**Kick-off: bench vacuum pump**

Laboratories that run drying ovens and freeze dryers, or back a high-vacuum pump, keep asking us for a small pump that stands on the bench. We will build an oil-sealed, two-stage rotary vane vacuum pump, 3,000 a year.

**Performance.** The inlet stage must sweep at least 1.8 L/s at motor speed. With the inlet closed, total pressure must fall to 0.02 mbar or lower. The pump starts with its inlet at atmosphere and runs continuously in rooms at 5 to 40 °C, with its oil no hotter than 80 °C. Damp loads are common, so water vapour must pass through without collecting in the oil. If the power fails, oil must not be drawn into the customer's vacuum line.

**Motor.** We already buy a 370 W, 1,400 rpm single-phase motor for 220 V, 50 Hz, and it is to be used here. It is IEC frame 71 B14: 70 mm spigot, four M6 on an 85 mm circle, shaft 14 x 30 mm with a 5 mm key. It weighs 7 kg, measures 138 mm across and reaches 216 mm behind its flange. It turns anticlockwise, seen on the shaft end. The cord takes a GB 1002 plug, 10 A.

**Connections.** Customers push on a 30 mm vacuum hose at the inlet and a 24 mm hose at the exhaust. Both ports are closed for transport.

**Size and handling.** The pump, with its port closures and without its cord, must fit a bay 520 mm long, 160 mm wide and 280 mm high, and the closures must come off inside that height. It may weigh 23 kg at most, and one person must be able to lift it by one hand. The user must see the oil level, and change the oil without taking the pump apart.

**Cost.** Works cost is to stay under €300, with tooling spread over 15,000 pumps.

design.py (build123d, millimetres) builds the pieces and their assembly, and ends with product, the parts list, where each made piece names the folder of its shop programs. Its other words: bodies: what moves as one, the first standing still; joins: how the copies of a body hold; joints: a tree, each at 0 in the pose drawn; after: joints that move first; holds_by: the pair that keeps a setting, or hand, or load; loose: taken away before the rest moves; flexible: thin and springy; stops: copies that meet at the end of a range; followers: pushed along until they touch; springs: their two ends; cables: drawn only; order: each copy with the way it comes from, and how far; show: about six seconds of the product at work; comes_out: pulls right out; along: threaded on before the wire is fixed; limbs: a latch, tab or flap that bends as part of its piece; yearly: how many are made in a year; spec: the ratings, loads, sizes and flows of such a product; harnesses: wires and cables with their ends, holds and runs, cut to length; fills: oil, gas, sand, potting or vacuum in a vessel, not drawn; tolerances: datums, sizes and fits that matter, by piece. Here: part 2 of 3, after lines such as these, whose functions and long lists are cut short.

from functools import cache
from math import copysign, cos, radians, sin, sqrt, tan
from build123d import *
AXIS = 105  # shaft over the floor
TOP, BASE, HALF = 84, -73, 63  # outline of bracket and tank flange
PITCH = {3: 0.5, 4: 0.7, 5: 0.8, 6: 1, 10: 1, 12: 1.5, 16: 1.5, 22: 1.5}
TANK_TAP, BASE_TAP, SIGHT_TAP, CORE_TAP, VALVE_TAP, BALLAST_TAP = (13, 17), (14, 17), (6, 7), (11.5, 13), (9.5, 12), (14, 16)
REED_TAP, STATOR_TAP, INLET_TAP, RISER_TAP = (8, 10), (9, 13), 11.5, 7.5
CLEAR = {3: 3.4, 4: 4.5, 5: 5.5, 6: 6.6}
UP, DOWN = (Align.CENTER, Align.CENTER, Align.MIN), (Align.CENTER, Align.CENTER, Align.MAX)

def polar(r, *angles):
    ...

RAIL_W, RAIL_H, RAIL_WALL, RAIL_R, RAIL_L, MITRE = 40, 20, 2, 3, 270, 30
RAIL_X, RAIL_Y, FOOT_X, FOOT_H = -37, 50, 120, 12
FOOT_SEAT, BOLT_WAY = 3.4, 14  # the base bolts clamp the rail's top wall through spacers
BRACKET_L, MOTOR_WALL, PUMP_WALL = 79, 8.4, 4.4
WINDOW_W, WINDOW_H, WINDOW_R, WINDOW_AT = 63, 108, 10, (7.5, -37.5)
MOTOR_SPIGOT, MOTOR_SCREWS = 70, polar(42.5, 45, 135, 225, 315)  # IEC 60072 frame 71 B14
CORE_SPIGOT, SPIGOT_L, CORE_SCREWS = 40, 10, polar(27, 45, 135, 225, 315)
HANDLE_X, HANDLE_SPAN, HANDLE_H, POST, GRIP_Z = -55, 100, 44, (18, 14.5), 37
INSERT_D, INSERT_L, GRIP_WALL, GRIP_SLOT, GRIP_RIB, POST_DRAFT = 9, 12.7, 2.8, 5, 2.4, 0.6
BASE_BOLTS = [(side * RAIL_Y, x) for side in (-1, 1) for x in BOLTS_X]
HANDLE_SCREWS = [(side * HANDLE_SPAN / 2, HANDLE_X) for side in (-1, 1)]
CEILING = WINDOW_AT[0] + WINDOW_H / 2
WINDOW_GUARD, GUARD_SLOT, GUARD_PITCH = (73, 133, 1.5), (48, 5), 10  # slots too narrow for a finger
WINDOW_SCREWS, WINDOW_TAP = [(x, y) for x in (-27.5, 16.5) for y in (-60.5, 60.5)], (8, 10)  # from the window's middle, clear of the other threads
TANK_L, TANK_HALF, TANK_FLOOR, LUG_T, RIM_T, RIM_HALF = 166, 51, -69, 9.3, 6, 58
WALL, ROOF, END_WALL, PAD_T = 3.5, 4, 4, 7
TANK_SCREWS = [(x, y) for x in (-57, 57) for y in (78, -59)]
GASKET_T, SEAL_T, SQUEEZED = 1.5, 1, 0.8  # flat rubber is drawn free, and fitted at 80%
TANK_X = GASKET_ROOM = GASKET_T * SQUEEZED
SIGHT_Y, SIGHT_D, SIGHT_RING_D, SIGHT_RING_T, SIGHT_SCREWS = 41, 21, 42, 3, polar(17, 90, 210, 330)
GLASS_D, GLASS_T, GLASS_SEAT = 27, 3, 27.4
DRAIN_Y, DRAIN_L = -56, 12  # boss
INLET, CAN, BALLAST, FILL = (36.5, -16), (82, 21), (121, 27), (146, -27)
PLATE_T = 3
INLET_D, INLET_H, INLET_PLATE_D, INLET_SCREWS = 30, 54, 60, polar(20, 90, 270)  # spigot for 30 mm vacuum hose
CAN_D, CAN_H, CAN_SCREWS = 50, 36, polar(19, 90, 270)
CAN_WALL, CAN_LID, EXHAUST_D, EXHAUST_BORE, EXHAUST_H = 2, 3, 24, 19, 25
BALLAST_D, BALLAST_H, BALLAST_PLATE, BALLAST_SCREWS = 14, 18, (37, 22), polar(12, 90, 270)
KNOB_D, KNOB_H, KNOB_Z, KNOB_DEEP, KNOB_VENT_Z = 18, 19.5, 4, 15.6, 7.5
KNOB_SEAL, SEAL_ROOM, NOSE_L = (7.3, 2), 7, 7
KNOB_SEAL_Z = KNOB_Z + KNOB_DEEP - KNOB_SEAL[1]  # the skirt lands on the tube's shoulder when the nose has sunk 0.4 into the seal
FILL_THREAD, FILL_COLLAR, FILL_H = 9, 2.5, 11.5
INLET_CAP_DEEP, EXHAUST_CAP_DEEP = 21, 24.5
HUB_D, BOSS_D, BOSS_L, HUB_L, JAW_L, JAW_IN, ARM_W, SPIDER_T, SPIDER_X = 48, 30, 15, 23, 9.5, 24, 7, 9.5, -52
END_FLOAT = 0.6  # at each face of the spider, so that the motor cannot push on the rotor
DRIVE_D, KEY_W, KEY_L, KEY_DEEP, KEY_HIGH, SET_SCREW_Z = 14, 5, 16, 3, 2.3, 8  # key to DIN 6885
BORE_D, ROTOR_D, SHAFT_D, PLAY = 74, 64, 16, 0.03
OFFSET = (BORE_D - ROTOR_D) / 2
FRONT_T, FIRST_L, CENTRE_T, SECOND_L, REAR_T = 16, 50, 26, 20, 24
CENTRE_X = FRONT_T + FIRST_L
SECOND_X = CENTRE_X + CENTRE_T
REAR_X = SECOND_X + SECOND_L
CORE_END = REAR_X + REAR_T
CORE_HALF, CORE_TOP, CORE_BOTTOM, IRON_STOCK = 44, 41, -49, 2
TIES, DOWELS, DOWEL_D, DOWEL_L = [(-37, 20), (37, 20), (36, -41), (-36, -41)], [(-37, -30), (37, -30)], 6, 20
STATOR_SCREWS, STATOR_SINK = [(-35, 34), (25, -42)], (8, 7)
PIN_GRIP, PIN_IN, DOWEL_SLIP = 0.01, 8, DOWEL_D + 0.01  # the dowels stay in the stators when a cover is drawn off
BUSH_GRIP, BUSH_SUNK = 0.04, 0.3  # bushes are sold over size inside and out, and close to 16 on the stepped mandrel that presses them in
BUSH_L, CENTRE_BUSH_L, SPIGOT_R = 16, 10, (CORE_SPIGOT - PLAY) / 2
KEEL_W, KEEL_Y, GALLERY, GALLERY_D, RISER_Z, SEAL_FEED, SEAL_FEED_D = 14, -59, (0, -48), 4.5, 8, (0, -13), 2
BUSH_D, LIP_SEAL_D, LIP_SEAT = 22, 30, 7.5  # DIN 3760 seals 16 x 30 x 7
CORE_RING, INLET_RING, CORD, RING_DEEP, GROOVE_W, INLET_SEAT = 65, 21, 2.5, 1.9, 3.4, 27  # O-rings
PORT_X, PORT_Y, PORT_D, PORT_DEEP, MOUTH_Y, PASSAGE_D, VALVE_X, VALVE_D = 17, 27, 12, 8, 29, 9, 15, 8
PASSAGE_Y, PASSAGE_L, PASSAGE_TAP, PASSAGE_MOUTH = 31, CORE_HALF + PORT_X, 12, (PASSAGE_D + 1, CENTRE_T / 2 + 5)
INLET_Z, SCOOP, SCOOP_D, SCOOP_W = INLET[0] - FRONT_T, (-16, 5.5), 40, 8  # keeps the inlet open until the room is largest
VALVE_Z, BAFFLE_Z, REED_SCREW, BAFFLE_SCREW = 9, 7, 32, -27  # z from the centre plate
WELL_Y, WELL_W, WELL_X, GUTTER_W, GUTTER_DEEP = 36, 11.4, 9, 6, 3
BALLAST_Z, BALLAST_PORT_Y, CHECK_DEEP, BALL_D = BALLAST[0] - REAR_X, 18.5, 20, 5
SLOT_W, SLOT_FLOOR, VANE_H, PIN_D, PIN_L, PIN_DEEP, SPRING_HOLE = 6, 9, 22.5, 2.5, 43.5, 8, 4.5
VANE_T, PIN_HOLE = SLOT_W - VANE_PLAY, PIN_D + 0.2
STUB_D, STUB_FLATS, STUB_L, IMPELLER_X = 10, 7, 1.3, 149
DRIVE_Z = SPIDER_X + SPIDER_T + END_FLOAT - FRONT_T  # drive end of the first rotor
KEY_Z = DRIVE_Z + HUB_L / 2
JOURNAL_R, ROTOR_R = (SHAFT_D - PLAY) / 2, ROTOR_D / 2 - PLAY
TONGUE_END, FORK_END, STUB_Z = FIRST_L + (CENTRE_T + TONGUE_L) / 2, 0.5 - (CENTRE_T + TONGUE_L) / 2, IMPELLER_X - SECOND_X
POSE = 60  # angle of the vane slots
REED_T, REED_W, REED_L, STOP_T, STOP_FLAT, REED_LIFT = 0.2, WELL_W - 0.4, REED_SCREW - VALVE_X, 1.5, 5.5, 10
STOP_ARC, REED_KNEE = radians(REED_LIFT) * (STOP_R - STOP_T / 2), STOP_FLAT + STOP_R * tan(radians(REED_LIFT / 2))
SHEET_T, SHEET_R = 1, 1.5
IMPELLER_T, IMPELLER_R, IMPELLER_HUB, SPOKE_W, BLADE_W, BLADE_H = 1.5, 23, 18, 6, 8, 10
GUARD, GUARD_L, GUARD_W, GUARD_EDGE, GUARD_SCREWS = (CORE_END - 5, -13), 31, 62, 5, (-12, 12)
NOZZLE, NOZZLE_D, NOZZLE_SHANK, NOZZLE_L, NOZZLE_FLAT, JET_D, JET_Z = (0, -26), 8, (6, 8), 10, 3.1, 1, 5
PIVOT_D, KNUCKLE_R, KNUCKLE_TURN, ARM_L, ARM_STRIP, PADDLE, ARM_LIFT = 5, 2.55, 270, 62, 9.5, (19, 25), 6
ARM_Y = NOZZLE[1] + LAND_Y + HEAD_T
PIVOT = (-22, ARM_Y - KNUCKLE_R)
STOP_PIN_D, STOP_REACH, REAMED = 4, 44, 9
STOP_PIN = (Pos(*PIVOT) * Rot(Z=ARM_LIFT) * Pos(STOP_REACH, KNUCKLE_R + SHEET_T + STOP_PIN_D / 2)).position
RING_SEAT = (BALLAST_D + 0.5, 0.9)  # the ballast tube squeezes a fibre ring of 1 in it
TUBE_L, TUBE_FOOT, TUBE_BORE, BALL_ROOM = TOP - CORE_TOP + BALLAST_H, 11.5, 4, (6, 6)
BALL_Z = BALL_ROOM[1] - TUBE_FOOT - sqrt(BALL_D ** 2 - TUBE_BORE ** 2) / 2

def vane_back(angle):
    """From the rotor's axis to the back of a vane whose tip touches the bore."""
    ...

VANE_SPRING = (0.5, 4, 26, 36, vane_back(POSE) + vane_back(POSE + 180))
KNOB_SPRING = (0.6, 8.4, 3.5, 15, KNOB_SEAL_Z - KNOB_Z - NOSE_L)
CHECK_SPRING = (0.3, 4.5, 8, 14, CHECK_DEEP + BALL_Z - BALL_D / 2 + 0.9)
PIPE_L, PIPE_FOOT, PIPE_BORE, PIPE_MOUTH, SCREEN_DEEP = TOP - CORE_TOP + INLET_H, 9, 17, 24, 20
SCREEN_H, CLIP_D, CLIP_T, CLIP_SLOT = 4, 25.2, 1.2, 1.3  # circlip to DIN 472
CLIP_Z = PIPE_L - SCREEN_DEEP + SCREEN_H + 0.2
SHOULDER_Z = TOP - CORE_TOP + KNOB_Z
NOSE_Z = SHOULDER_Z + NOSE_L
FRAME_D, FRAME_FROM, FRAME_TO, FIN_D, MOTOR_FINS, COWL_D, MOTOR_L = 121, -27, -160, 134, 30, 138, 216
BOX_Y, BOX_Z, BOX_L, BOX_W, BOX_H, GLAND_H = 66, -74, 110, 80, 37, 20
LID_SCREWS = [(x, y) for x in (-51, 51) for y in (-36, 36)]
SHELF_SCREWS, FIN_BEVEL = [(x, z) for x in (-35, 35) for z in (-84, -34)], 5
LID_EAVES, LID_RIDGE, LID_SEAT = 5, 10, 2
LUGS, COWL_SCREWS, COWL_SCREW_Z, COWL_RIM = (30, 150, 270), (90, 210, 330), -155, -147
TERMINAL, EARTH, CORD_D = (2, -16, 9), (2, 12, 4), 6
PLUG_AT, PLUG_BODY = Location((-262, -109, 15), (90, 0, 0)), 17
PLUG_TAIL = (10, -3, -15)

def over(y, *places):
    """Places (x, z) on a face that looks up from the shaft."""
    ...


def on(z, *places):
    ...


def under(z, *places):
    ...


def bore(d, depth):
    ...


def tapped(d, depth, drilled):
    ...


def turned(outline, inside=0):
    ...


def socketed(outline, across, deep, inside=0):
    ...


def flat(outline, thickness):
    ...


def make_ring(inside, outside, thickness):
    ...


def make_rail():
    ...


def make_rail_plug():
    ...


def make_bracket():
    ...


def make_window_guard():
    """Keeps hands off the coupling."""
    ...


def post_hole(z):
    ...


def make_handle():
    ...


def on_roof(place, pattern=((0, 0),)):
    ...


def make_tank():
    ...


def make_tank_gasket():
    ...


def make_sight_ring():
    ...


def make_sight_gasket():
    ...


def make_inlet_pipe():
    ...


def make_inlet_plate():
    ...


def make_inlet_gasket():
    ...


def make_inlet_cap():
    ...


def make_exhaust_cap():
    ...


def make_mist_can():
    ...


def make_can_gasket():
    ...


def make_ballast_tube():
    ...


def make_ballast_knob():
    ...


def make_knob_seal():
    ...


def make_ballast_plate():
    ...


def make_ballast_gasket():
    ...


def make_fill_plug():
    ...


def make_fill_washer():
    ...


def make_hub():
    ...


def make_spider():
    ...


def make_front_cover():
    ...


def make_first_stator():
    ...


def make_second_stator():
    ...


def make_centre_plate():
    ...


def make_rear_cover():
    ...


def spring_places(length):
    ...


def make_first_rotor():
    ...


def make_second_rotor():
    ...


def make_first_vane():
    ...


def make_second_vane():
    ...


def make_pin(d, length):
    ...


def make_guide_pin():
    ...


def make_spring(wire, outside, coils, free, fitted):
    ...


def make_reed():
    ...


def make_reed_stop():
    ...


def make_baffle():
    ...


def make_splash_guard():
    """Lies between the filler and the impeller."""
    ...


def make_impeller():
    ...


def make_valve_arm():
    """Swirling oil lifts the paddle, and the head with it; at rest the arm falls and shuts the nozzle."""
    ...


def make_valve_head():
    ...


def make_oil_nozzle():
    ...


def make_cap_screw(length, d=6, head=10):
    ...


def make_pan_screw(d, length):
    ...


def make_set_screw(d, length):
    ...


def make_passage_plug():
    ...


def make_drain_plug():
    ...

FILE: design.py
def make_pivot_screw():
    return socketed([(1.6, -8), (2, -7.6), (2, -2), (1.5, -2), (1.5, 0), (PIVOT_D / 2, 0), (PIVOT_D / 2, 9), (2.35, 9), (2.35, 10),
                     (4.5, 10), (4.5, 13.6), (4.1, 14)], 2.5, 2)


def make_key():
    with BuildPart() as key:
        with BuildSketch():
            SlotOverall(KEY_L, KEY_W)
        extrude(amount=KEY_W)
        chamfer(key.edges().filter_by(Plane.XY), 0.3)
    return key.part


def make_shaft_seal():
    with BuildPart() as seal:
        with BuildSketch(Plane.XZ):
            Polygon((9.5, 0), (14.5, 0), (15.1, 0.7), (15.1, 6.3), (14.5, 7), (13, 7), (13, 2), (10.1, 2), (10.5, 6.6),
                    (9.6, 6.6), (8, 5), (9.4, 2), align=None)
        revolve(axis=Axis.Z)
    return seal.part


def make_bush(length):
    with BuildPart() as bush:
        add(make_ring(SHAFT_D, BUSH_D + BUSH_GRIP, length))
        chamfer(bush.edges().filter_by(GeomType.CIRCLE), 0.3)
    return bush.part


def make_handle_insert():
    # Its two knurls, 9.6 across, are melted into the post and drawn at the size of the hole
    return turned([(post_hole(z) - less, z) for less, z in ((0, 0), (0, 5), (0.3, 5), (0.3, 7), (0, 7), (0, INSERT_L - 1), (0.2, INSERT_L))], 6)


def make_foot():
    with BuildPart() as foot:
        Cone(10.5, 12.5, FOOT_H, align=DOWN)
        fillet(foot.edges().group_by(Axis.Z)[0], 1.3)
        with under(-FOOT_H, (0, 0)):
            CounterBoreHole(2.65, 5.5, FOOT_H - FOOT_SEAT)
        with under(-FOOT_SEAT, (0, 0)):
            bore(12.6, 1)
    return foot.part


def make_inlet_screen():
    with BuildPart() as screen:
        Cylinder(PIPE_MOUTH / 2 - 0.1, SCREEN_H, align=UP)
        with on(SCREEN_H, (0, 0)):
            bore(PIPE_MOUTH - 1.2, SCREEN_H - 0.5)
        with GridLocations(3, 3, 5, 5):
            Box(2.5, 2.5, 2, mode=Mode.SUBTRACT)  # weave
    return screen.part


def make_circlip():
    with BuildSketch() as outline:
        Circle(CLIP_D / 2)
        with Locations((0, -0.5)):
            Circle(10.5, mode=Mode.SUBTRACT)
        with Locations((0, -9.4)):
            with GridLocations(9.2, 0, 2, 1):
                Circle(2.1)
                Circle(1, mode=Mode.SUBTRACT)
            Rectangle(5.2, 8, mode=Mode.SUBTRACT)
    return flat(outline.sketch, CLIP_T)


def make_lock_nut():
    with BuildPart() as nut:
        with BuildSketch():
            RegularPolygon(4, 6, major_radius=False, rotation=30)
        extrude(amount=4.7)
        Cylinder(3.8, 6.2, align=UP)
        Hole(2.5)
    return nut.part


def make_mist_mesh():
    with BuildPart() as mesh:
        Cylinder(CAN_D / 2 - CAN_WALL - 0.5, CAN_Z + CAN_H - CAN_LID, align=UP)
        with GridLocations(5, 5, 4, 4):
            Hole(2)  # knit
        with Locations(*CAN_SCREWS):
            Hole(CLEAR[4] / 2)
    return mesh.part


def make_motor_frame():
    with BuildPart() as frame:
        with BuildSketch(Plane.XY.offset(FRAME_FROM)):
            with PolarLocations(FRAME_D / 2, MOTOR_FINS, 6):
                Rectangle(FIN_D - FRAME_D, 1.2)
            with PolarLocations(FRAME_D / 2, 3, LUGS[0]):  # ribs for the shield's screws
                RectangleRounded(FIN_D - FRAME_D, 7, 2)
            with Locations((0, BOX_Y)):
                Rectangle(BOX_W - 10, 30, mode=Mode.SUBTRACT)
            Circle(FRAME_D / 2)
        extrude(amount=FRAME_TO - FRAME_FROM)
        add(turned([(COWL_D / 2, FRAME_TO), (COWL_D / 2, FRAME_FROM - FIN_BEVEL), (FRAME_D / 2 + 0.5, FRAME_FROM)]), mode=Mode.INTERSECT)
        with BuildSketch(Plane.XY.offset(FRAME_FROM)), Locations((0, BOX_Y)):  # shelf for the terminal box
            Rectangle(BOX_W - 4, 2, align=(Align.CENTER, Align.MAX))
            Rectangle(40, 12, align=(Align.CENTER, Align.MAX))
        extrude(amount=COWL_RIM + 4 - FRAME_FROM)
        with over(BOX_Y, *SHELF_SCREWS):  # tips of the box's screws
            Cylinder(2, 8, align=DOWN)
        with on(FRAME_TO, (0, 0)), PolarLocations(COWL_D / 2 - 6, 3, COWL_SCREWS[0]):
            Cylinder(5, 9, align=UP)
        with over(BOX_Y + EARTH[2], (EARTH[1], BOX_Z + EARTH[0])):  # earth point
            Cylinder(6, EARTH[2], align=DOWN)
            tapped(4, 10, 12)
        Hole(DRIVE_D / 2 + 0.05)
    return frame.part


def make_motor_shield():
    with BuildPart() as shield:
        with BuildSketch(Plane.XZ) as section:
            Polygon((7.05, FRAME_FROM), (62, FRAME_FROM), (62, -20), (59.5, -20), (59, -11), (52.5, -4), (52.5, 0), (MOTOR_SPIGOT / 2, 0),
                    (MOTOR_SPIGOT / 2, 2.5), (30, 2.5), (28, -3), (17, -3), (16, 0), (7.05, 0), align=None)
            fillet(section.vertices().sort_by_distance((59, -11))[0], 12)
        revolve(axis=Axis.Z)
        with BuildSketch(Plane.XY.offset(FRAME_FROM)), PolarLocations(62, 3, LUGS[0]):
            RectangleRounded(14, 11, 3)
        extrude(amount=11)
        with on(0, *MOTOR_SCREWS):
            bore(6, 14)
    return shield.part


def make_motor_cowl():
    with BuildPart() as cowl:
        add(turned([(54, -MOTOR_L), (COWL_D / 2, 22 - MOTOR_L), (COWL_D / 2, COWL_RIM)]))
        fillet(cowl.edges().filter_by(GeomType.CIRCLE).group_by(Axis.Z)[1], 25)
        fillet(cowl.edges().group_by(Axis.Z)[0], 6)
        offset(amount=-1, openings=cowl.faces().sort_by(Axis.Z)[-1])
        with on(-MOTOR_L, *[(x, y) for x in range(-40, 41, 10) for y in range(-40, 41, 10) if x * x + y * y < 42 ** 2]):
            Box(7.5, 7.5, 4, mode=Mode.SUBTRACT)  # grille
    return cowl.part


def make_motor_shaft():
    with BuildPart() as shaft:
        add(turned([(14, -200), (14, -175), (DRIVE_D / 2, -175), (DRIVE_D / 2, 29.3), (DRIVE_D / 2 - 0.7, 30)]))
        with Locations(Location((DRIVE_D / 2 - KEY_DEEP, 0, 15), (0, 90, 0))):
            add(make_key())
        with on(-188, (0, 0)), PolarLocations(32, 7):
            Box(40, 2.5, 22)  # fan
    return shaft.part


def make_terminal_box():
    with BuildPart() as box:
        with BuildSketch():
            RectangleRounded(BOX_L, BOX_W, 4)
        extrude(amount=BOX_H)
        with BuildSketch(Plane.XY.offset(BOX_H)):
            RectangleRounded(BOX_L + 4, BOX_W + 4, 5)
        extrude(amount=-6)
        with BuildSketch(Plane.XY.offset(BOX_H)):
            RectangleRounded(BOX_L - 6, BOX_W - 6, 14)
        extrude(amount=3 - BOX_H, mode=Mode.SUBTRACT)
        with Locations(TERMINAL):
            Box(14, 24, 12, align=(Align.MIN, Align.CENTER, Align.CENTER))  # terminals
        with Locations((34, 0, 18)):
            Cylinder(16, 62, rotation=(90, 0, 0))  # run capacitor
        with Locations(EARTH):
            bore(16, EARTH[2])
        with Locations(Location((-BOX_L / 2, 0, GLAND_H), (0, -90, 0))):
            bore(12, 4)
    return box.part


def make_terminal_lid():
    half = BOX_W / 2 + 1.5
    with BuildPart() as lid:
        with BuildSketch(Plane.YZ) as gable:
            Polygon((-half, 0), (half, 0), (half, LID_EAVES), (0, LID_RIDGE), (-half, LID_EAVES), align=None)
            fillet(gable.vertices().sort_by(Axis.Y)[-1], 20)
        extrude(amount=BOX_L, both=True)
        with BuildSketch():
            RectangleRounded(BOX_L + 3, 2 * half, 4.5)
        extrude(amount=LID_RIDGE, taper=12, mode=Mode.INTERSECT)
        with BuildSketch(Plane.XY.offset(LID_SEAT)), GridLocations(BOX_L, BOX_W, 2, 2):
            RectangleRounded(20, 20, 5)
        extrude(amount=LID_RIDGE, mode=Mode.SUBTRACT)
    return lid.part


def make_gland():
    with BuildPart() as gland:
        add(turned([(6, -8), (6, 5.5), (8.4, 5.5), (8.4, 16), (6, 22)]))
        with BuildSketch():
            RegularPolygon(7.5, 6, major_radius=False)
        extrude(amount=3.5)
        Hole(CORD_D / 2)
    return gland.part


def make_gland_nut():
    with BuildPart() as nut:
        with BuildSketch():
            RegularPolygon(7.5, 6, major_radius=False)
        extrude(amount=2.8)
        Hole(6)
    return nut.part


def make_mains_plug():
    with BuildPart() as plug:
        with BuildSketch() as face:
            RegularPolygon(22, 3, rotation=-90)
            fillet(face.vertices(), 7)
        extrude(amount=-PLUG_BODY, taper=6)
        with Locations(Location(PLUG_TAIL, (0, 135, 0))):
            Cylinder(4.5, 12, align=DOWN)
    return plug.part


def shaft(x, across=0, up=0):
    return Plane.YZ.offset(x).location * Pos(across, AXIS + up)


def roof(place, high=0, at=(0, 0)):
    return Pos(place[0] + at[0], place[1] + at[1], AXIS + TOP + high)


def deck(x, y, high=0):
    return Pos(x, y, AXIS + CORE_TOP + high)


FLIP, SIDEWAYS = Rot(X=180), Rot(Y=90)
SEAT = SEAL_T * SQUEEZED
TANK_END, CAN_Z = TANK_X + TANK_L, SEAT - SEAL_T
GLASS_X = TANK_END - GASKET_ROOM - GLASS_T
RAILS = [Pos(RAIL_X, side * RAIL_Y, FOOT_H + RAIL_H / 2) for side in (-1, 1)]
FEET = [rail * Pos(side * FOOT_X, 0, -RAIL_H / 2) for rail in RAILS for side in (1, -1)]
WINDOW_SIDES = [Pos(WINDOW_AT[1], side * HALF, AXIS + WINDOW_AT[0]) * Rot(X=-90 * side) for side in (1, -1)]
MOTOR, BOX = shaft(-BRACKET_L), Pos(BOX_Z - BRACKET_L, 0, AXIS + BOX_Y)
FIRST, SECOND = shaft(FRONT_T) * Rot(Z=POSE), shaft(SECOND_X) * Rot(Z=POSE)
HUBS = [shaft(SPIDER_X - END_FLOAT - HUB_L) * Rot(Z=POSE + 60), FIRST * Pos(Z=DRIVE_Z + HUB_L) * FLIP]
SPRING_SEATS = [stage * Pos(vane_back(POSE), 0, z) * Rot(Y=-90) for stage, length in ((FIRST, FIRST_L), (SECOND, SECOND_L)) for z in spring_places(length)]
VALVES_X, RISERS_X = (CENTRE_X - VALVE_Z, SECOND_X + VALVE_Z), (RISER_Z, CENTRE_X + CENTRE_T / 2, REAR_X + RISER_Z)
OUTLET, KNOB_AT = roof(CAN, CAN_Z + CAN_H + EXHAUST_H), roof(BALLAST, KNOB_Z) * Rot(Z=210)
JET = shaft(CORE_END + JET_Z, *NOZZLE)
REEDS = [deck(x, REED_SCREW, WELL_Y - CORE_TOP) * Rot(Z=-90) for x in VALVES_X]

if __name__ == "__main__":
    assembly = Compound(children=[
        shaft(0) * make_bracket(),  # Bracket-1
        *[place * make_rail() for place in RAILS],  # Rail
        *[rail * Rot(Z=turn) * Pos(RAIL_L / 2) * make_rail_plug() for rail in RAILS for turn in (0, 180)],  # Rail plug
        *[Pos(x, y, FOOT_H) * make_ring(6.4, 12, RAIL_H - RAIL_WALL) for y, x in BASE_BOLTS],  # Base spacer
        *[Pos(x, y, FOOT_H) * FLIP * make_ring(6.4, 12, 1.6) for y, x in BASE_BOLTS],  # Base washer
        *[Pos(x, y, FOOT_H - 1.6) * FLIP * make_ring(6.8, 11.8, 1.6) for y, x in BASE_BOLTS],  # Spring washer
        *[Pos(x, y, FOOT_H - 3.2) * FLIP * make_cap_screw(35) for y, x in BASE_BOLTS],  # Base bolt
        *[place * make_foot() for place in FEET],  # Foot
        *[place * turned([(6.3, -FOOT_SEAT), (6.3, 1 - FOOT_SEAT)], 5.3) for place in FEET],  # Foot washer
        *[place * Pos(Z=-FOOT_SEAT) * FLIP * make_pan_screw(5, 14) for place in FEET],  # Foot screw
        *[place * Pos(Z=RAIL_WALL) * make_lock_nut() for place in FEET],  # Foot nut
        roof((HANDLE_X, 0)) * make_handle(),  # Handle-1
        *[roof((x, y)) * make_handle_insert() for y, x in HANDLE_SCREWS],  # Handle insert
        *[Pos(x, y, AXIS + CEILING) * FLIP * make_cap_screw(35) for y, x in HANDLE_SCREWS],  # Handle screw, thread lock
        MOTOR * make_motor_frame(),  # Motor frame-1
        MOTOR * make_motor_shield(),  # Motor shield-1
        MOTOR * make_motor_cowl(),  # Motor cowl-1
        MOTOR * Rot(Z=POSE + 60) * make_motor_shaft(),  # Motor shaft-1
        BOX * make_terminal_box(),  # Terminal box-1
        BOX * Pos(Z=BOX_H) * make_terminal_lid(),  # Terminal lid-1
        BOX * Pos(0, 0, BOX_H + LID_RIDGE) * Rot(X=6.87) * Pos(0, -18) * Box(68, 30, 0.4, align=UP),  # Rating plate-1
        *[place * make_pan_screw(4, 0.5).split(Plane.XY) for place in (
            *[MOTOR * Pos(x, y, FRAME_FROM + 11) for x, y in polar(64.5, *LUGS)],
            *[MOTOR * Rot(Z=a) * Pos(COWL_D / 2, 0, COWL_SCREW_Z) * SIDEWAYS for a in COWL_SCREWS],
            *[BOX * Pos(x, y, BOX_H + LID_SEAT) for x, y in LID_SCREWS])],  # Motor screw head
        BOX * Pos(-BOX_L / 2, 0, GLAND_H) * Rot(Y=-90) * make_gland(),  # Gland-1
        BOX * Pos(3 - BOX_L / 2, 0, GLAND_H) * SIDEWAYS * make_gland_nut(),  # Gland nut-1
        BOX * Pos(EARTH) * Pos(Z=0.8) * make_ring(4.6, 7.6, 0.9),  # Earth lock washer-1
        BOX * Pos(EARTH) * Pos(Z=1.7) * make_pan_screw(4, 8),  # Earth screw-1
        PLUG_AT * make_mains_plug(),  # Mains plug-1
        *[PLUG_AT * Rot(Z=a) * Pos(7.9, 0) * Box(1.5, 6.3, 18, align=UP) for a in (30, 150)],  # Plug pin
        PLUG_AT * Pos(0, -10.3) * Box(1.5, 6.3, 21, align=UP),  # Earth pin-1
        *[shaft(MOTOR_WALL - BRACKET_L, *p) * make_cap_screw(20) for p in MOTOR_SCREWS],  # Motor screw, thread lock
        *[place * make_window_guard() for place in WINDOW_SIDES],  # Window guard
        *[place * Pos(x, y, WINDOW_GUARD[2]) * make_pan_screw(4, 8) for place in WINDOW_SIDES for x, y in WINDOW_SCREWS],  # Window screw, thread lock
        *[place * make_hub() for place in HUBS],  # Hub
        *[place * Pos(DRIVE_D / 2 - KEY_DEEP + KEY_W + 6, 0, SET_SCREW_Z) * SIDEWAYS * make_set_screw(5, 6) for place in HUBS],  # Set screw, thread lock
        shaft(SPIDER_X) * Rot(Z=POSE) * make_spider(),  # Spider-1
        FIRST * Pos(DRIVE_D / 2 - KEY_DEEP, 0, KEY_Z) * SIDEWAYS * make_key(),  # Key-1
        shaft(0) * make_front_cover(),  # Front cover-1
        shaft(FRONT_T) * make_first_stator(),  # First stator-1
        shaft(CENTRE_X) * make_centre_plate(),  # Centre plate-1
        shaft(SECOND_X) * make_second_stator(),  # Second stator-1
        shaft(REAR_X) * make_rear_cover(),  # Rear cover-1
        *[shaft(x) * make_bush(BUSH_L) for x in (FRONT_T - BUSH_SUNK - BUSH_L, REAR_X + BUSH_SUNK)],  # Bush
        *[shaft(x) * make_bush(CENTRE_BUSH_L) for x in (CENTRE_X + BUSH_SUNK, SECOND_X - BUSH_SUNK - CENTRE_BUSH_L)],  # Centre bush
        *[shaft(x) * make_shaft_seal() for x in (LIP_SEAT - SPIGOT_L - 7, CORE_END - LIP_SEAT)],  # Shaft seal
        *[shaft(FRONT_T + STATOR_SINK[1], *p) * FLIP * make_cap_screw(FIRST_L, 4, 7) for p in STATOR_SCREWS],  # First stator screw, thread lock
        *[shaft(REAR_X - STATOR_SINK[1], *p) * make_cap_screw(SECOND_L, 4, 7) for p in STATOR_SCREWS],  # Second stator screw, thread lock
        *[shaft(x, *p) * make_pin(DOWEL_D, DOWEL_L) for x in (FRONT_T + PIN_IN - DOWEL_L, REAR_X - PIN_IN) for p in DOWELS],  # Dowel
        *[Pos(x, 0, AXIS + KEEL_Y) * FLIP * make_set_screw(5, 6) for x in RISERS_X],  # Riser plug, thread lock
        *[shaft(CORE_END, *p) * make_cap_screw(130) for p in TIES],  # Tie screw
        shaft(CENTRE_X + CENTRE_T / 2, CORE_HALF, PASSAGE_Y) * SIDEWAYS * make_passage_plug(),  # Passage plug-1
        shaft(RING_DEEP / 2) * Torus((CORE_RING + CORD) / 2, CORD / 2),  # Core O-ring-1
        *[shaft(-PUMP_WALL, *p) * FLIP * make_ring(6.4, 12, 1.6) for p in CORE_SCREWS],  # Washer
        *[shaft(-PUMP_WALL - 1.6, *p) * FLIP * make_cap_screw(16) for p in CORE_SCREWS],  # Core screw, thread lock
        FIRST * make_first_rotor(),  # First rotor-1
        SECOND * make_second_rotor(),  # Second rotor-1
        *[FIRST * Rot(Z=a) * Pos(vane_back(POSE + a)) * make_first_vane() for a in (0, 180)],  # First vane
        *[SECOND * Rot(Z=a) * Pos(vane_back(POSE + a)) * make_second_vane() for a in (0, 180)],  # Second vane
        *[place * make_spring(*VANE_SPRING) for place in SPRING_SEATS],  # Vane spring
        *[place * Pos(Z=-PIN_DEEP) * make_guide_pin() for place in SPRING_SEATS],  # Guide pin
        *[place * make_reed() for place in REEDS],  # Reed
        *[place * Pos(Z=REED_T) * make_reed_stop() for place in REEDS],  # Reed stop
        deck(sum(VALVES_X) / 2, BAFFLE_SCREW) * Rot(Z=90) * make_baffle(),  # Baffle-1
        *[place * Pos(Z=REED_T + STOP_T) * make_pan_screw(4, 8) for place in REEDS],  # Valve screw, thread lock
        *[deck(x, BAFFLE_SCREW, SHEET_T) * make_pan_screw(4, 8) for x in (CENTRE_X - BAFFLE_Z, SECOND_X + BAFFLE_Z)],  # Valve screw, thread lock
        deck(*GUARD) * make_splash_guard(),  # Splash guard-1
        *[deck(*GUARD, SHEET_T) * Pos(Y=y) * make_pan_screw(4, 8) for y in GUARD_SCREWS],  # Guard screw, thread lock
        SECOND * Pos(Z=STUB_Z) * make_impeller(),  # Impeller-1
        shaft(IMPELLER_X + IMPELLER_T) * make_ring(4.3, 12, 1),  # Impeller washer-1
        shaft(IMPELLER_X + IMPELLER_T + 1) * make_pan_screw(4, 8),  # Impeller screw, thread lock-1
        shaft(CORE_END, *NOZZLE) * make_oil_nozzle(),  # Oil nozzle-1
        shaft(CORE_END + JET_Z - ARM_STRIP / 2, *PIVOT) * make_valve_arm(),  # Valve arm-1
        Pos(CORE_END + JET_Z, NOZZLE[0], AXIS + ARM_Y) * make_valve_head(),  # Valve head-1
        shaft(CORE_END, *PIVOT) * make_pivot_screw(),  # Pivot screw, thread lock-1
        shaft(CORE_END - PIN_IN, STOP_PIN.X, STOP_PIN.Y) * make_pin(STOP_PIN_D, 16),  # Stop pin-1
        shaft((TANK_X - GASKET_T) / 2) * make_tank_gasket(),  # Tank gasket-1
        shaft(TANK_X) * make_tank(),  # Tank-1
        *[shaft(TANK_X + LUG_T, *p) * make_cap_screw(20) for p in TANK_SCREWS],  # Tank screw, thread lock
        *[shaft(x - (GASKET_T + GASKET_ROOM) / 2, 0, SIGHT_Y) * make_sight_gasket() for x in (GLASS_X, TANK_END)],  # Sight gasket
        shaft(GLASS_X, 0, SIGHT_Y) * make_ring(0, GLASS_D, GLASS_T),  # Sight glass-1
        shaft(TANK_END, 0, SIGHT_Y) * make_sight_ring(),  # Sight ring-1
        *[shaft(TANK_END + SIGHT_RING_T, x, SIGHT_Y + y) * make_pan_screw(3, 8) for x, y in SIGHT_SCREWS],  # Sight screw, thread lock
        shaft(TANK_END, 0, DRAIN_Y) * make_ring(12.2, 16, 1.5),  # Drain ring-1
        shaft(TANK_END + 1.5, 0, DRAIN_Y) * make_drain_plug(),  # Drain plug-1
        roof(FILL, (SEAT - SEAL_T) / 2) * make_fill_washer(),  # Fill washer-1
        roof(FILL, SEAT) * make_fill_plug(),  # Fill plug-1
        deck(*INLET, -RING_DEEP / 2) * Torus((INLET_RING + CORD) / 2, CORD / 2),  # Inlet O-ring-1
        deck(*INLET) * make_inlet_pipe(),  # Inlet pipe-1
        roof(INLET, INLET_H - SCREEN_DEEP) * make_inlet_screen(),  # Inlet screen-1
        deck(*INLET, CLIP_Z) * make_circlip(),  # Screen circlip-1
        roof(INLET, (SEAT - SEAL_T) / 2) * make_inlet_gasket(),  # Inlet gasket-1
        roof(INLET, SEAT) * make_inlet_plate(),  # Inlet plate-1
        *[roof(INLET, SEAT + PLATE_T, p) * make_pan_screw(3, 8) for p in INLET_SCREWS],  # Plate screw, thread lock
        roof(INLET, INLET_H - INLET_CAP_DEEP) * make_inlet_cap(),  # Inlet cap-1
        roof(CAN, CAN_Z - (SEAT + SEAL_T) / 2) * make_can_gasket(),  # Can gasket-1
        roof(CAN) * make_mist_mesh(),  # Mist mesh-1
        roof(CAN, CAN_Z) * make_mist_can(),  # Mist can-1
        *[roof(CAN, CAN_Z + CAN_H, p) * make_ring(4.2, 8, 1) for p in CAN_SCREWS],  # Can ring
        *[roof(CAN, CAN_Z + CAN_H + 1, p) * make_pan_screw(4, 45) for p in CAN_SCREWS],  # Can screw, thread lock
        OUTLET * Pos(Z=-EXHAUST_CAP_DEEP) * make_exhaust_cap(),  # Exhaust cap-1
        deck(*BALLAST, -CHECK_DEEP) * make_spring(*CHECK_SPRING),  # Check spring-1
        deck(*BALLAST, BALL_Z) * Sphere(BALL_D / 2),  # Check ball-1
        deck(*BALLAST, -0.05 - RING_SEAT[1]) * make_ring(10.2, 14, 1),  # Ballast ring-1
        deck(*BALLAST) * make_ballast_tube(),  # Ballast tube-1
        roof(BALLAST, (SEAT - SEAL_T) / 2) * make_ballast_gasket(),  # Ballast gasket-1
        roof(BALLAST, SEAT) * make_ballast_plate(),  # Ballast plate-1
        *[roof(BALLAST, SEAT + PLATE_T, p) * make_pan_screw(3, 8) for p in BALLAST_SCREWS],  # Plate screw, thread lock
        roof(BALLAST, KNOB_SEAL_Z - KNOB_SPRING[4]) * make_spring(*KNOB_SPRING),  # Knob spring-1
        roof(BALLAST, KNOB_SEAL_Z) * make_knob_seal(),  # Knob seal-1
        KNOB_AT * make_ballast_knob(),  # Ballast knob-1
    ])

BLUE, BLACK = "#05aee8 paint", "black rubber"
MOTOR_UNIT = "single-phase induction motor 71 B14, 220 V 370 W 1400 rpm anticlockwise at the shaft end, with run capacitor and thermal protector"
CORD_SET = "mains plug GB 1002, 10 A 250 V, moulded on its cord 3 x 0.75 mm2"
FOOT_UNIT = "rubber foot 25 x 12, screw hole M5, 14 kg"


def made(material, finish, *names, **words):
    return {name: {"folder": name.lower().replace(" ", "_"), "material": material, "finish": finish, **words} for name in names}


def bought(name, material, finish, grams, *threads):
    return {"bought": name, "material": material, "finish": finish, "grams": grams, "threads": list(threads)}


def thread(male, d, start, end):
    start, end = [p if isinstance(p, tuple) else (0, 0, p) for p in (start, end)]
    return {"male": male, "d": d, "pitch": PITCH[d], "from": start, "to": end}


def socket(d, y, x, z, depth):
    return thread(False, d, (x, y, z), (x, y - depth, z))


def copies(name, *numbers):
    return [f"{name}-{k}" for k in (numbers if len(numbers) > 1 else range(1, numbers[0] + 1))]


def put(names, way=None, travel=30):
    return {"put": [names] if isinstance(names, str) else names, **({"from": way, "travel": travel} if way else {})}


def group(name, way, travel, *steps):
    return {"group": name, "steps": list(steps)}, put("@" + name, way, travel)


def spot(place):
    return list(place.position)


X, Y, Z, BACK, FRONT, BELOW = [1, 0, 0], [0, 1, 0], [0, 0, 1], [-1, 0, 0], [0, -1, 0], [0, 0, -1]
OUTWARD = [[0, *way] for way in polar(1, POSE, POSE + 180)]
STAGES = {"First": (1, 2), "Second": (3, 4)}  # their springs, pins and dowels
VANES = [(f"{stage.lower()} vane {k + 1}", stage, k) for stage in STAGES for k in (0, 1)]
PUMPED = ["Inlet pipe-1", "Inlet screen-1", "Inlet O-ring-1", "Front cover-1", "Centre plate-1", "Rear cover-1",
          *[f"{stage} {name}" for stage in STAGES for name in ("stator-1", "rotor-1", "vane-1", "vane-2")],
          *copies("Vane spring", 4), *copies("Guide pin", 4), *copies("Bush", 2), *copies("Centre bush", 2), *copies("Reed", 2)]


def coil(x, y, r, top, drop, start, turn):
    steps = abs(turn) // 45
    return [[x + u, y + v, top - drop * k / steps] for k, (u, v) in enumerate(polar(r, *[start + turn * k / steps for k in range(steps + 1)]))]


HANK = [[-250, -1, 190], [-272, -5, 186], [-291, -12, 177], [-305, -20, 163], [-315, -31, 140], [-319, -43, 114], [-317, -56, 90],
        [-317, -66, 65], [-318, -61, 48], *coil(-299, -46, 21, 41, 21, 180, -990), *coil(-330, -39, 24, 19, 0, 250, -135),
        [-305, -14, 23], [-275, -24, 28], *coil(-259, -66, 24.5, 31, 19, 45, -810)]


def chamber(x, angle):
    return spot(shaft(x, *polar(ROTOR_D / 2 + 3, angle)[0]))


def rail_end(n, way):
    return put(f"Foot nut-{n}", way), put([f"Foot-{n}", f"Foot washer-{n}"], BELOW), put(f"Foot screw-{n}", BELOW), put(f"Rail plug-{n}", way)


def riser_plug(n):
    return put(f"Riser plug, thread lock-{n}", BELOW)


def stage_steps(stage, way, travel):
    return (*group(f"{stage} rotor", way, travel, put(f"{stage} rotor-1"), put(f"{stage} vane-2", OUTWARD[1]),
                   put(copies("Guide pin", *STAGES[stage]), OUTWARD[0], 70), put(copies("Vane spring", *STAGES[stage]), OUTWARD[0], 60),
                   put(f"{stage} vane-1", OUTWARD[0])),
            put(f"{stage} stator-1", way, travel), put(copies(f"{stage} stator screw, thread lock", 2), way, travel))


def drawing(datums, *features):
    return {"general": "ISO 2768-mK", "datums": datums, "features": list(features)}


def fit(at, size, **more):
    return {"at": at, "size": size, **more}


def level(at, band, **more):
    return {"at": at, "place": band, **more}


def flanks(x, width, z, band):
    return [level([x, side * width / 2, z], band) for side in (-1, 1)]


def plate_drawing(face_z, seat_z, *features):
    seat = [BUSH_D / 2, 0, seat_z]
    return drawing([[0, CORE_TOP - 6, face_z], seat], fit(seat, "H7"), *features)


def stage_drawings(stage, length, inner, *drive):
    middle = length / 2
    return {
        f"{stage} stator": drawing([[3 - CORE_HALF, 0, inner]], fit([BORE_D / 2, -OFFSET, middle], "H6", ra=0.4),
                                   level([3 - CORE_HALF, 0, length - inner], 0.01), level([VALVE_X + VALVE_D, WELL_Y, abs(inner - VALVE_Z)], 0.1, ra=0.8)),
        f"{stage} rotor": drawing([[0, ROTOR_R / 2, PLAY], [0, JOURNAL_R, -5]], fit([0, ROTOR_R, middle], "h6", ra=0.4),
                                  *[fit([0, JOURNAL_R, z], "h6", ra=0.4) for z in (-5, length + 5)], level([0, ROTOR_R / 2, length - PLAY], 0.01),
                                  *flanks(ROTOR_R / 2, SLOT_W, middle, 0.015), *flanks(-ROTOR_R / 2, SLOT_W, middle, 0.015), *drive),
        f"{stage} vane": drawing([[VANE_H / 2, -VANE_T / 2, middle], [VANE_H / 2, 0, PLAY]],
                                 level([VANE_H / 2, VANE_T / 2, middle], 0.01), level([VANE_H / 2, 0, length - PLAY], 0.015))}


product = {
    "name": "Two-stage rotary vane vacuum pump",
    "yearly": 3000,
    "pieces": {
        **made("aluminium A356", BLUE, "Bracket"),
        **made("aluminium A380", BLUE, "Tank", threads=[socket(16, TOP, *on_roof(FILL)[0], PAD_T)]),
        **made("mild steel S235", BLUE, "Rail", "Sight ring", "Window guard"),
        **made("TPE", "white plastic", "Rail plug"),
        **made("PP", "white plastic", "Fill plug", threads=[thread(True, 16, 0, -FILL_THREAD)]),
        **made("PA6-GF30", "white plastic", "Handle"),
        **made("sintered steel", "#6e2433 paint", "Hub"),
        **made("cast iron", "cast iron", "Front cover", "Centre plate", "Second stator"),
        **made("cast iron", "cast iron", "First stator", threads=[socket(22, CORE_TOP, INLET[1], INLET_Z, INLET_TAP)]),
        **made("cast iron", "cast iron", "Rear cover", threads=[socket(10, CORE_TOP, BALLAST[1], BALLAST_Z, BALLAST_TAP[0])]),
        **made("alloy steel 42CrMo4", "steel", "First rotor", "Second rotor"),
        **made("phenolic laminate", "#7a4a22 plastic", "First vane", "Second vane"),
        **made("stainless steel 304", "stainless steel", "Vane spring", "Knob spring", "Check spring", "Guide pin", "Reed stop", "Baffle",
               "Splash guard", "Impeller", "Valve arm"),
        **made("stainless spring steel 301", "stainless steel", "Reed", flexible=True),
        **made("brass C360", "brass", "Oil nozzle"),
        **made("brass C360", "chrome", "Ballast tube", threads=[thread(True, 10, -2, -TUBE_FOOT), thread(True, 10, SHOULDER_Z + 2, NOSE_Z)]),
        **made("brass C360", "chrome", "Ballast knob", threads=[thread(False, 10, 0, KNOB_VENT_Z + 2)]),
        **made("free-cutting steel 11SMnPb30", "chrome", "Inlet pipe", threads=[thread(True, 22, -2.5, -PIPE_FOOT)]),
        **made("free-cutting steel 11SMnPb30", "chrome", "Mist can"),
        **made("mild steel S235", "chrome", "Inlet plate", "Ballast plate"),
        **made("rubber NBR", BLACK, "Spider", "Inlet cap", "Exhaust cap", "Valve head", "Knob seal", "Tank gasket", "Sight gasket",
               "Inlet gasket", "Can gasket", "Ballast gasket", "Fill washer"),
        "Motor frame": bought(MOTOR_UNIT, "aluminium", "#e2e3e6 paint", 5600, socket(4, BOX_Y + EARTH[2], EARTH[1], BOX_Z + EARTH[0], 10)),
        "Motor shield": bought(MOTOR_UNIT, "aluminium", "black paint", 450, *[thread(False, 6, (*p, 0), (*p, -14)) for p in MOTOR_SCREWS]),
        "Motor cowl": bought(MOTOR_UNIT, "mild steel", "#2c3138 paint", 280),
        "Motor shaft": bought(MOTOR_UNIT, "steel C45", "steel", 480),
        "Terminal box": bought(MOTOR_UNIT, "ABS V0", "black plastic", 220, thread(False, 12, (-BOX_L / 2, 0, GLAND_H), (3 - BOX_L / 2, 0, GLAND_H))),
        "Terminal lid": bought(MOTOR_UNIT, "ABS V0", "#2c3138 plastic", 40),
        "Rating plate": bought(MOTOR_UNIT, "aluminium", "aluminium", 2),
        "Motor screw head": bought(MOTOR_UNIT, "mild steel", "zinc steel", 1),
        "Gland": {"bought": "GLAND M12", "finish": "black plastic"},
        "Gland nut": bought("thin panel nut M12x1.5, hexagon 15, 2.8 thick, brass", "brass", "nickel", 2.3, thread(False, 12, 0, 2.8)),
        "Mains plug": bought(CORD_SET, "PVC", "#2c3138 plastic", 20),
        "Plug pin": bought(CORD_SET, "brass", "nickel", 1.4),
        "Earth pin": bought(CORD_SET, "brass", "nickel", 1.7),
        "Handle insert": bought("knurled brass heat-set insert M6 x 12.7, outside 9.6, for a hole of 9", "brass", "brass", 3.8, thread(False, 6, 0, INSERT_L)),
        "Base spacer": bought("steel round spacer M6 x 18, plain, outside 12", "mild steel", "zinc steel", 11.4),
        "Impeller washer": bought("large or penny washer ISO7093 M4, 12 x 1, zinc steel", "mild steel", "zinc steel", 0.8),
        "Foot": bought(FOOT_UNIT, "rubber", BLACK, 5.2),
        "Foot washer": bought(FOOT_UNIT, "zinc steel", "zinc steel", 0.8),
        "Spring washer": bought("spring lock washer M6, DIN 127 B, 6.1 x 11.8 x 1.6", "zinc steel", "zinc steel", 0.9),
        "Earth lock washer": bought("spring lock washer M4, DIN 127 B, 4.1 x 7.6 x 0.9", "zinc steel", "zinc steel", 0.2),
        "Key": bought("parallel key DIN6885 A 5 x 5 x 16, steel C45", "steel C45", "bright steel", 2.9),
        "Bush": bought("sintered bronze bush 16 x 22 x 16", "sintered bronze", "bronze", 19),
        "Centre bush": bought("sintered bronze bush 16 x 22 x 10", "sintered bronze", "bronze", 12),
        "Shaft seal": bought("rotary shaft seal 16 x 30 x 7, type A, nbr", "rubber NBR", BLACK, 7.5),
        "Pivot screw, thread lock": bought("shoulder screw 5 x 10, M4, 12.9", "alloy steel 12.9", "blackened steel", 4, thread(True, 4, -2, -8)),
        "Passage plug": bought("taper screw plug DIN906 M10x1, steel, hexagon socket 5", "mild steel S235", "blackened steel", 3.9,
                               thread(True, 10, 0, -8)),
        "Drain plug": bought("screw plug DIN908 M12x1.5, steel, hexagon socket 6", "mild steel S235", "zinc steel", 13.4, thread(True, 12, -2.25, -12)),
        "Drain ring": bought("flat sealing ring DIN 7603 12 x 16 x 1.5, copper, for M12", "copper", "copper", 1.1),
        "Ballast ring": bought("flat sealing ring DIN 7603 10 x 14 x 1, vulcanised fibre, for M10", "vulcanised fibre", "#8a3324 plastic", 0.1),
        "Can ring": bought("flat sealing ring DIN 7603 4 x 8 x 1, copper, for M4", "copper", "copper", 0.3),
        "Screen circlip": {**bought("bore circlip DIN 472 24 x 1.2, groove 25.2 x 1.3", "spring steel", "blackened steel", 1.4), "flexible": True},
        "Sight glass": bought("toughened sight glass 27 x 3", "glass", "clear", 4),
        "Inlet screen": bought("rimmed wire mesh strainer 24", "stainless steel 304", "stainless steel", 2),
        "Mist mesh": bought("knitted wire mesh demister pad 45 x 33", "stainless steel 304", "stainless steel", 15),
        **{name: {"bought": size, "finish": "blackened steel"} for name, size in {
            "Handle screw, thread lock": "ISO4762 M6x35", "Motor screw, thread lock": "ISO4762 M6x20", "Tank screw, thread lock": "ISO4762 M6x20",
            "Core screw, thread lock": "ISO4762 M6x16", "Tie screw": "ISO4762 M6x130", "Set screw, thread lock": "ISO4026 M5x6",
            "First stator screw, thread lock": "ISO4762 M4x50", "Second stator screw, thread lock": "ISO4762 M4x20",
            "Riser plug, thread lock": "ISO4026 M5x6"}.items()},
        **{name: {"bought": size} for name, size in {
            "Base bolt": "ISO4762 M6x35", "Base washer": "ISO7089 M6", "Washer": "ISO7089 M6",
            "Foot screw": "ISO7045 M5x14", "Foot nut": "ISO7040 M5", "Earth screw": "ISO7045 M4x8",
            "Valve screw, thread lock": "ISO7045 M4x8", "Guard screw, thread lock": "ISO7045 M4x8", "Impeller screw, thread lock": "ISO7045 M4x8",
            "Window screw, thread lock": "ISO7045 M4x8",
            "Sight screw, thread lock": "ISO7045 M3x8", "Plate screw, thread lock": "ISO7045 M3x8", "Can screw, thread lock": "ISO7045 M4x45",
            "Dowel": "ISO2338 6x20", "Stop pin": "ISO2338 4x16", "Check ball": "BALL 5"}.items()},
        "Core O-ring": {"bought": f"ORING {CORE_RING}x{CORD}", "material": "rubber NBR"},
        "Inlet O-ring": {"bought": f"ORING {INLET_RING}x{CORD}", "material": "rubber NBR"},
    },

    "bodies": {
        "frame": [],
        "rotor": ["Motor shaft-1", *copies("Hub", 2), *copies("Set screw, thread lock", 2), "Spider-1", "Key-1", "First rotor-1", "Second rotor-1",
                  "Impeller-1", "Impeller washer-1", "Impeller screw, thread lock-1"],
        **{body: [f"{stage} vane-{k + 1}", *([] if k else copies("Guide pin", *STAGES[stage]) + copies("Vane spring", *STAGES[stage]))]
           for body, stage, k in VANES},
        "valve arm": ["Valve arm-1", "Valve head-1"],
        "knob": ["Ballast knob-1", "Knob seal-1"],
        "ball": ["Check ball-1"],
        "inlet cap": ["Inlet cap-1"],
        "exhaust cap": ["Exhaust cap-1"],
    },
    "joins": [  # the film of sealant between the iron plates and on the taper plug is not listed
        *[[f"Rail plug-{k + 1}", f"Rail-{k // 2 + 1}", "press"] for k in range(4)],
        *[[insert, "Handle-1", "press"] for insert in copies("Handle insert", 2)],
        *[[f"{name}-{k + 1}", cover, "press"] for name in ("Bush", "Shaft seal") for k, cover in enumerate(("Front cover-1", "Rear cover-1"))],
        *[[bush, "Centre plate-1", "press"] for bush in copies("Centre bush", 2)],
        *[[dowel, f"{stage} stator-1", "press"] for stage in STAGES for dowel in copies("Dowel", *STAGES[stage])],
        ["Oil nozzle-1", "Rear cover-1", "press"], ["Stop pin-1", "Rear cover-1", "press"], ["Valve head-1", "Valve arm-1", "snap"],
        ["Knob seal-1", "Ballast knob-1", "press"],
    ],
    "joints": [
        {"name": "shaft", "type": "hinge", "on": "frame", "moves": "rotor", "at": [0, 0, AXIS], "axis": X},
        *[{"name": body, "type": "slide", "on": "rotor", "moves": body, "at": spot(SPRING_SEATS[STAGES[stage][0] - 1]), "axis": OUTWARD[k],
           "range": [vane_back(a) - vane_back(POSE + 180 * k) for a in (90, 270)]} for body, stage, k in VANES],
        {"name": "oil valve", "type": "hinge", "on": "frame", "moves": "valve arm", "at": spot(shaft(CORE_END + JET_Z, *PIVOT)), "axis": X,
         "range": [0, ARM_LIFT], "holds_by": "load"},
        {"name": "ballast", "type": "screw", "on": "frame", "moves": "knob", "at": spot(KNOB_AT), "axis": Z, "pitch": PITCH[10],
         "range": [0, 360 * (NOSE_L + 0.5)], "comes_out": True, "holds_by": ["Knob spring-1", "Ballast knob-1"]},
        {"name": "check valve", "type": "slide", "on": "frame", "moves": "ball", "at": spot(deck(*BALLAST, BALL_Z)), "axis": BELOW,
         "range": [0, 2], "holds_by": "load"},  # no stop when open: the air lifts the ball as far as its spring lets it
        # The caps grip by their stretch, and come right off before the pump is started
        {"name": "inlet cap", "type": "slide", "on": "frame", "moves": "inlet cap", "at": spot(roof(INLET, INLET_H)), "axis": Z,
         "range": [0, 45], "loose": True},
        {"name": "exhaust cap", "type": "slide", "on": "frame", "moves": "exhaust cap", "at": spot(OUTLET), "axis": Z,
         "range": [0, 45], "loose": True},
    ],
    "followers": [{"joint": body, "between": [f"{stage} vane-{k + 1}", f"{stage} stator-1"], "toward": 1} for body, stage, k in VANES],
    "limbs": [{"name": name, "of": f"Reed-{k + 1}", "box": [[REED_KNEE, -REED_W, -1], [REED_L + REED_W, REED_W, 1]],
               "at": spot(REEDS[k] * Pos(REED_KNEE, 0, REED_T)), "axis": BACK, "range": [0, REED_LIFT]}
              for k, name in enumerate(("relief reed", "exhaust reed"))],
    "stops": [
        {"joint": "oil valve", "at": 0, "between": ["Valve head-1", "Oil nozzle-1"]},
        {"joint": "oil valve", "at": ARM_LIFT, "between": ["Valve arm-1", "Stop pin-1"]},
        {"joint": "ballast", "at": 0, "between": ["Ballast knob-1", "Ballast tube-1"]},
        {"joint": "check valve", "at": 0, "between": ["Check ball-1", "Ballast tube-1"]},
    ],
    "springs": [
        *[{"copy": f"Vane spring-{k}", "from": [f"{stage.lower()} vane 1", spot(SPRING_SEATS[k - 1])],
           "to": [f"{stage.lower()} vane 2", spot(SPRING_SEATS[k - 1] * Pos(Z=VANE_SPRING[4]))]} for stage in STAGES for k in STAGES[stage]],
        {"copy": "Knob spring-1", "from": ["frame", spot(roof(BALLAST, KNOB_SEAL_Z - KNOB_SPRING[4]))], "to": ["knob", spot(roof(BALLAST, KNOB_SEAL_Z))]},
        {"copy": "Check spring-1", "from": ["frame", spot(deck(*BALLAST, -CHECK_DEEP))],
         "to": ["ball", spot(deck(*BALLAST, CHECK_SPRING[4] - CHECK_DEEP))]},
    ],
    "order": [
        put("Bracket-1"),
        *[step for k in (1, 2) for step in group(f"rail {k}", BELOW, 30, put(f"Rail-{k}"), *rail_end(2 * k - 1, X), *rail_end(2 * k, BACK))],
        *[put(copies(name, 4), BELOW) for name in ("Base spacer", "Base washer", "Spring washer")], put(copies("Base bolt", 4), BELOW, 50),
        *group("handle", Z, 30, put("Handle-1"), put(copies("Handle insert", 2), BELOW)),
        put(copies("Handle screw, thread lock", 2), BELOW, 40),
        *group("core", X, 70,
               put("Centre plate-1"), put("Centre bush-1", BACK), put("Centre bush-2", X), put("Passage plug-1", Y), riser_plug(2),
               *stage_steps("First", BACK, 100), *stage_steps("Second", X, 70),
               *group("front", BACK, 70, put("Front cover-1"), put("Bush-1", X), put(["Shaft seal-1", "Core O-ring-1"], BACK), riser_plug(1)),
               *group("rear", X, 50, put("Rear cover-1"), put("Bush-2", BACK), put(["Shaft seal-2", "Oil nozzle-1", "Stop pin-1"], X), riser_plug(3)),
               put(copies("Tie screw", 4), X, 140), put(copies("Dowel", 2), BACK), put(copies("Dowel", 3, 4), X, 40),
               *group("arm", X, 30, put("Valve arm-1"), put("Valve head-1", BELOW, 10)), put("Pivot screw, thread lock-1", X),
               put("Impeller-1", X), put("Impeller washer-1", X), put("Impeller screw, thread lock-1", X),
               put(copies("Reed", 2), Z), put(copies("Reed stop", 2), Z), put(copies("Valve screw, thread lock", 2), Z),
               put(["Baffle-1", "Splash guard-1"], Z), put(copies("Valve screw, thread lock", 3, 4) + copies("Guard screw, thread lock", 2), Z)),
        put(copies("Washer", 4), BACK, 90), put(copies("Core screw, thread lock", 4), BACK, 100),
        put("Key-1", OUTWARD[0], 10), put("Hub-2", BACK, 70), put("Set screw, thread lock-2", OUTWARD[0], 12), put("Spider-1", BACK, 50),
        *group("motor", BACK, 50,
               put(["Motor frame-1", "Motor shield-1", "Motor cowl-1", "Motor shaft-1", "Terminal box-1", *copies("Motor screw head", 6)]),
               put("Hub-1", X, 40), put("Set screw, thread lock-1", [0, *polar(1, POSE + 60)[0]], 15),
               put("Gland-1", BACK, 15), {"put": ["Gland nut-1"], "path": [[10, 0, 0], [0, 0, 40]]}),
        put(copies("Motor screw, thread lock", 4), X, 25),
        put("Window guard-1", Y), put(copies("Window screw, thread lock", 1, 2, 3, 4), Y),
        put("Window guard-2", FRONT), put(copies("Window screw, thread lock", 5, 6, 7, 8), FRONT),
        # The motor comes with its lid on, which is taken off to connect the cord
        put(["Mains plug-1", *copies("Plug pin", 2), "Earth pin-1"], FRONT), put("Earth lock washer-1", Z, 40), put("Earth screw-1", Z, 40),
        put(["Terminal lid-1", "Rating plate-1", *copies("Motor screw head", 7, 8, 9, 10)], Z),
        put(["Inlet O-ring-1", "Check spring-1", "Ballast ring-1"], Z), put("Check ball-1", Z), put("Tank gasket-1", X, 180),
        *group("tank", X, 180, put("Tank-1"), put(["Sight gasket-1", "Drain ring-1"], X), put(["Sight glass-1", "Drain plug-1"], X),
               put("Sight gasket-2", X), put("Sight ring-1", X), put(copies("Sight screw, thread lock", 3), X)),
        put(copies("Tank screw, thread lock", 4), X),
        put(["Inlet pipe-1", "Ballast tube-1"], Z, 60),
        put(["Inlet gasket-1", "Ballast gasket-1", "Can gasket-1", "Fill washer-1", "Inlet screen-1"], Z, 70), put("Mist mesh-1", Z),
        put(["Inlet plate-1", "Ballast plate-1", "Mist can-1", "Fill plug-1", "Screen circlip-1"], Z, 70), put(copies("Can ring", 2), Z),
        put([*copies("Plate screw, thread lock", 4), *copies("Can screw, thread lock", 2), "Knob spring-1"], Z, 50),
        *group("knob", Z, 25, put("Ballast knob-1"), put("Knob seal-1", BELOW, 25)),
        put(["Inlet cap-1", "Exhaust cap-1"], Z, 40),
    ],
    "harnesses": [{
        "name": "Mains cord", "after": "Mains plug-1",
        "ends": {
            "plug": {"on": "Mains plug-1", "by": "mould", "at": spot(PLUG_AT * Pos(PLUG_TAIL)), "out": [1, 1, 0]},
            "jacket": {"by": "strip", "at": spot(BOX * Pos(12 - BOX_L / 2, 0, GLAND_H)), "along": X},
            "motor": {"on": "Terminal box-1", "by": "ferrule", "at": spot(BOX * Pos(TERMINAL)), "out": BACK, "row": Y, "pitch": 10},
            "earth": {"on": "Motor frame-1", "by": "ring M4", "at": spot(BOX * Pos(EARTH)), "out": BACK, "row": Z}},
        "holds": {"gland": {"by": "Gland-1", "at": spot(BOX * Pos(-12 - BOX_L / 2, 0, GLAND_H)), "along": X}},
        "runs": [["jacket", 24, "gland"], {"via": ["gland", 0, *HANK, "plug"], "dressed": True}, ["jacket", 48, "motor"], ["jacket", 56, "earth"]],
        "cables": [{"kind": "3x0.75 cable", "d": CORD_D, "from": "plug", "to": "jacket",
                    "cores": [["L", "1", "1", "brown", 2.8], ["N", "2", "2", "blue", 2.8], ["PE", "3", "3", "green-yellow", 0]]}],
        "wires": [["L", "jacket.1", "motor.1", "0.75 mm2 brown", 2.8], ["N", "jacket.2", "motor.2", "0.75 mm2 blue", 2.8],
                  ["PE", "jacket.3", "earth.1", "0.75 mm2 green-yellow"]],
    }],
    "show": [
        {"move": {"inlet cap": 45, "exhaust cap": 45}, "seconds": 0.8},
        {"move": {"ballast": 540}, "seconds": 0.8},
        {"move": {"shaft": 180, "oil valve": ARM_LIFT, "relief reed": REED_LIFT, "exhaust reed": REED_LIFT, "check valve": 1},
         "seconds": 0.5, "steady": True},
        {"move": {"shaft": 1260, "relief reed": 0}, "seconds": 3, "steady": True},
        {"move": {"shaft": 1440, "oil valve": 0, "exhaust reed": 0, "check valve": 0, "ballast": 0}, "seconds": 0.9, "steady": True},
    ],
    "fills": [{"in": "Tank-1", "of": "mineral oil", "litres": 0.56}],  # to two thirds of the glass, 8.5 over the reeds
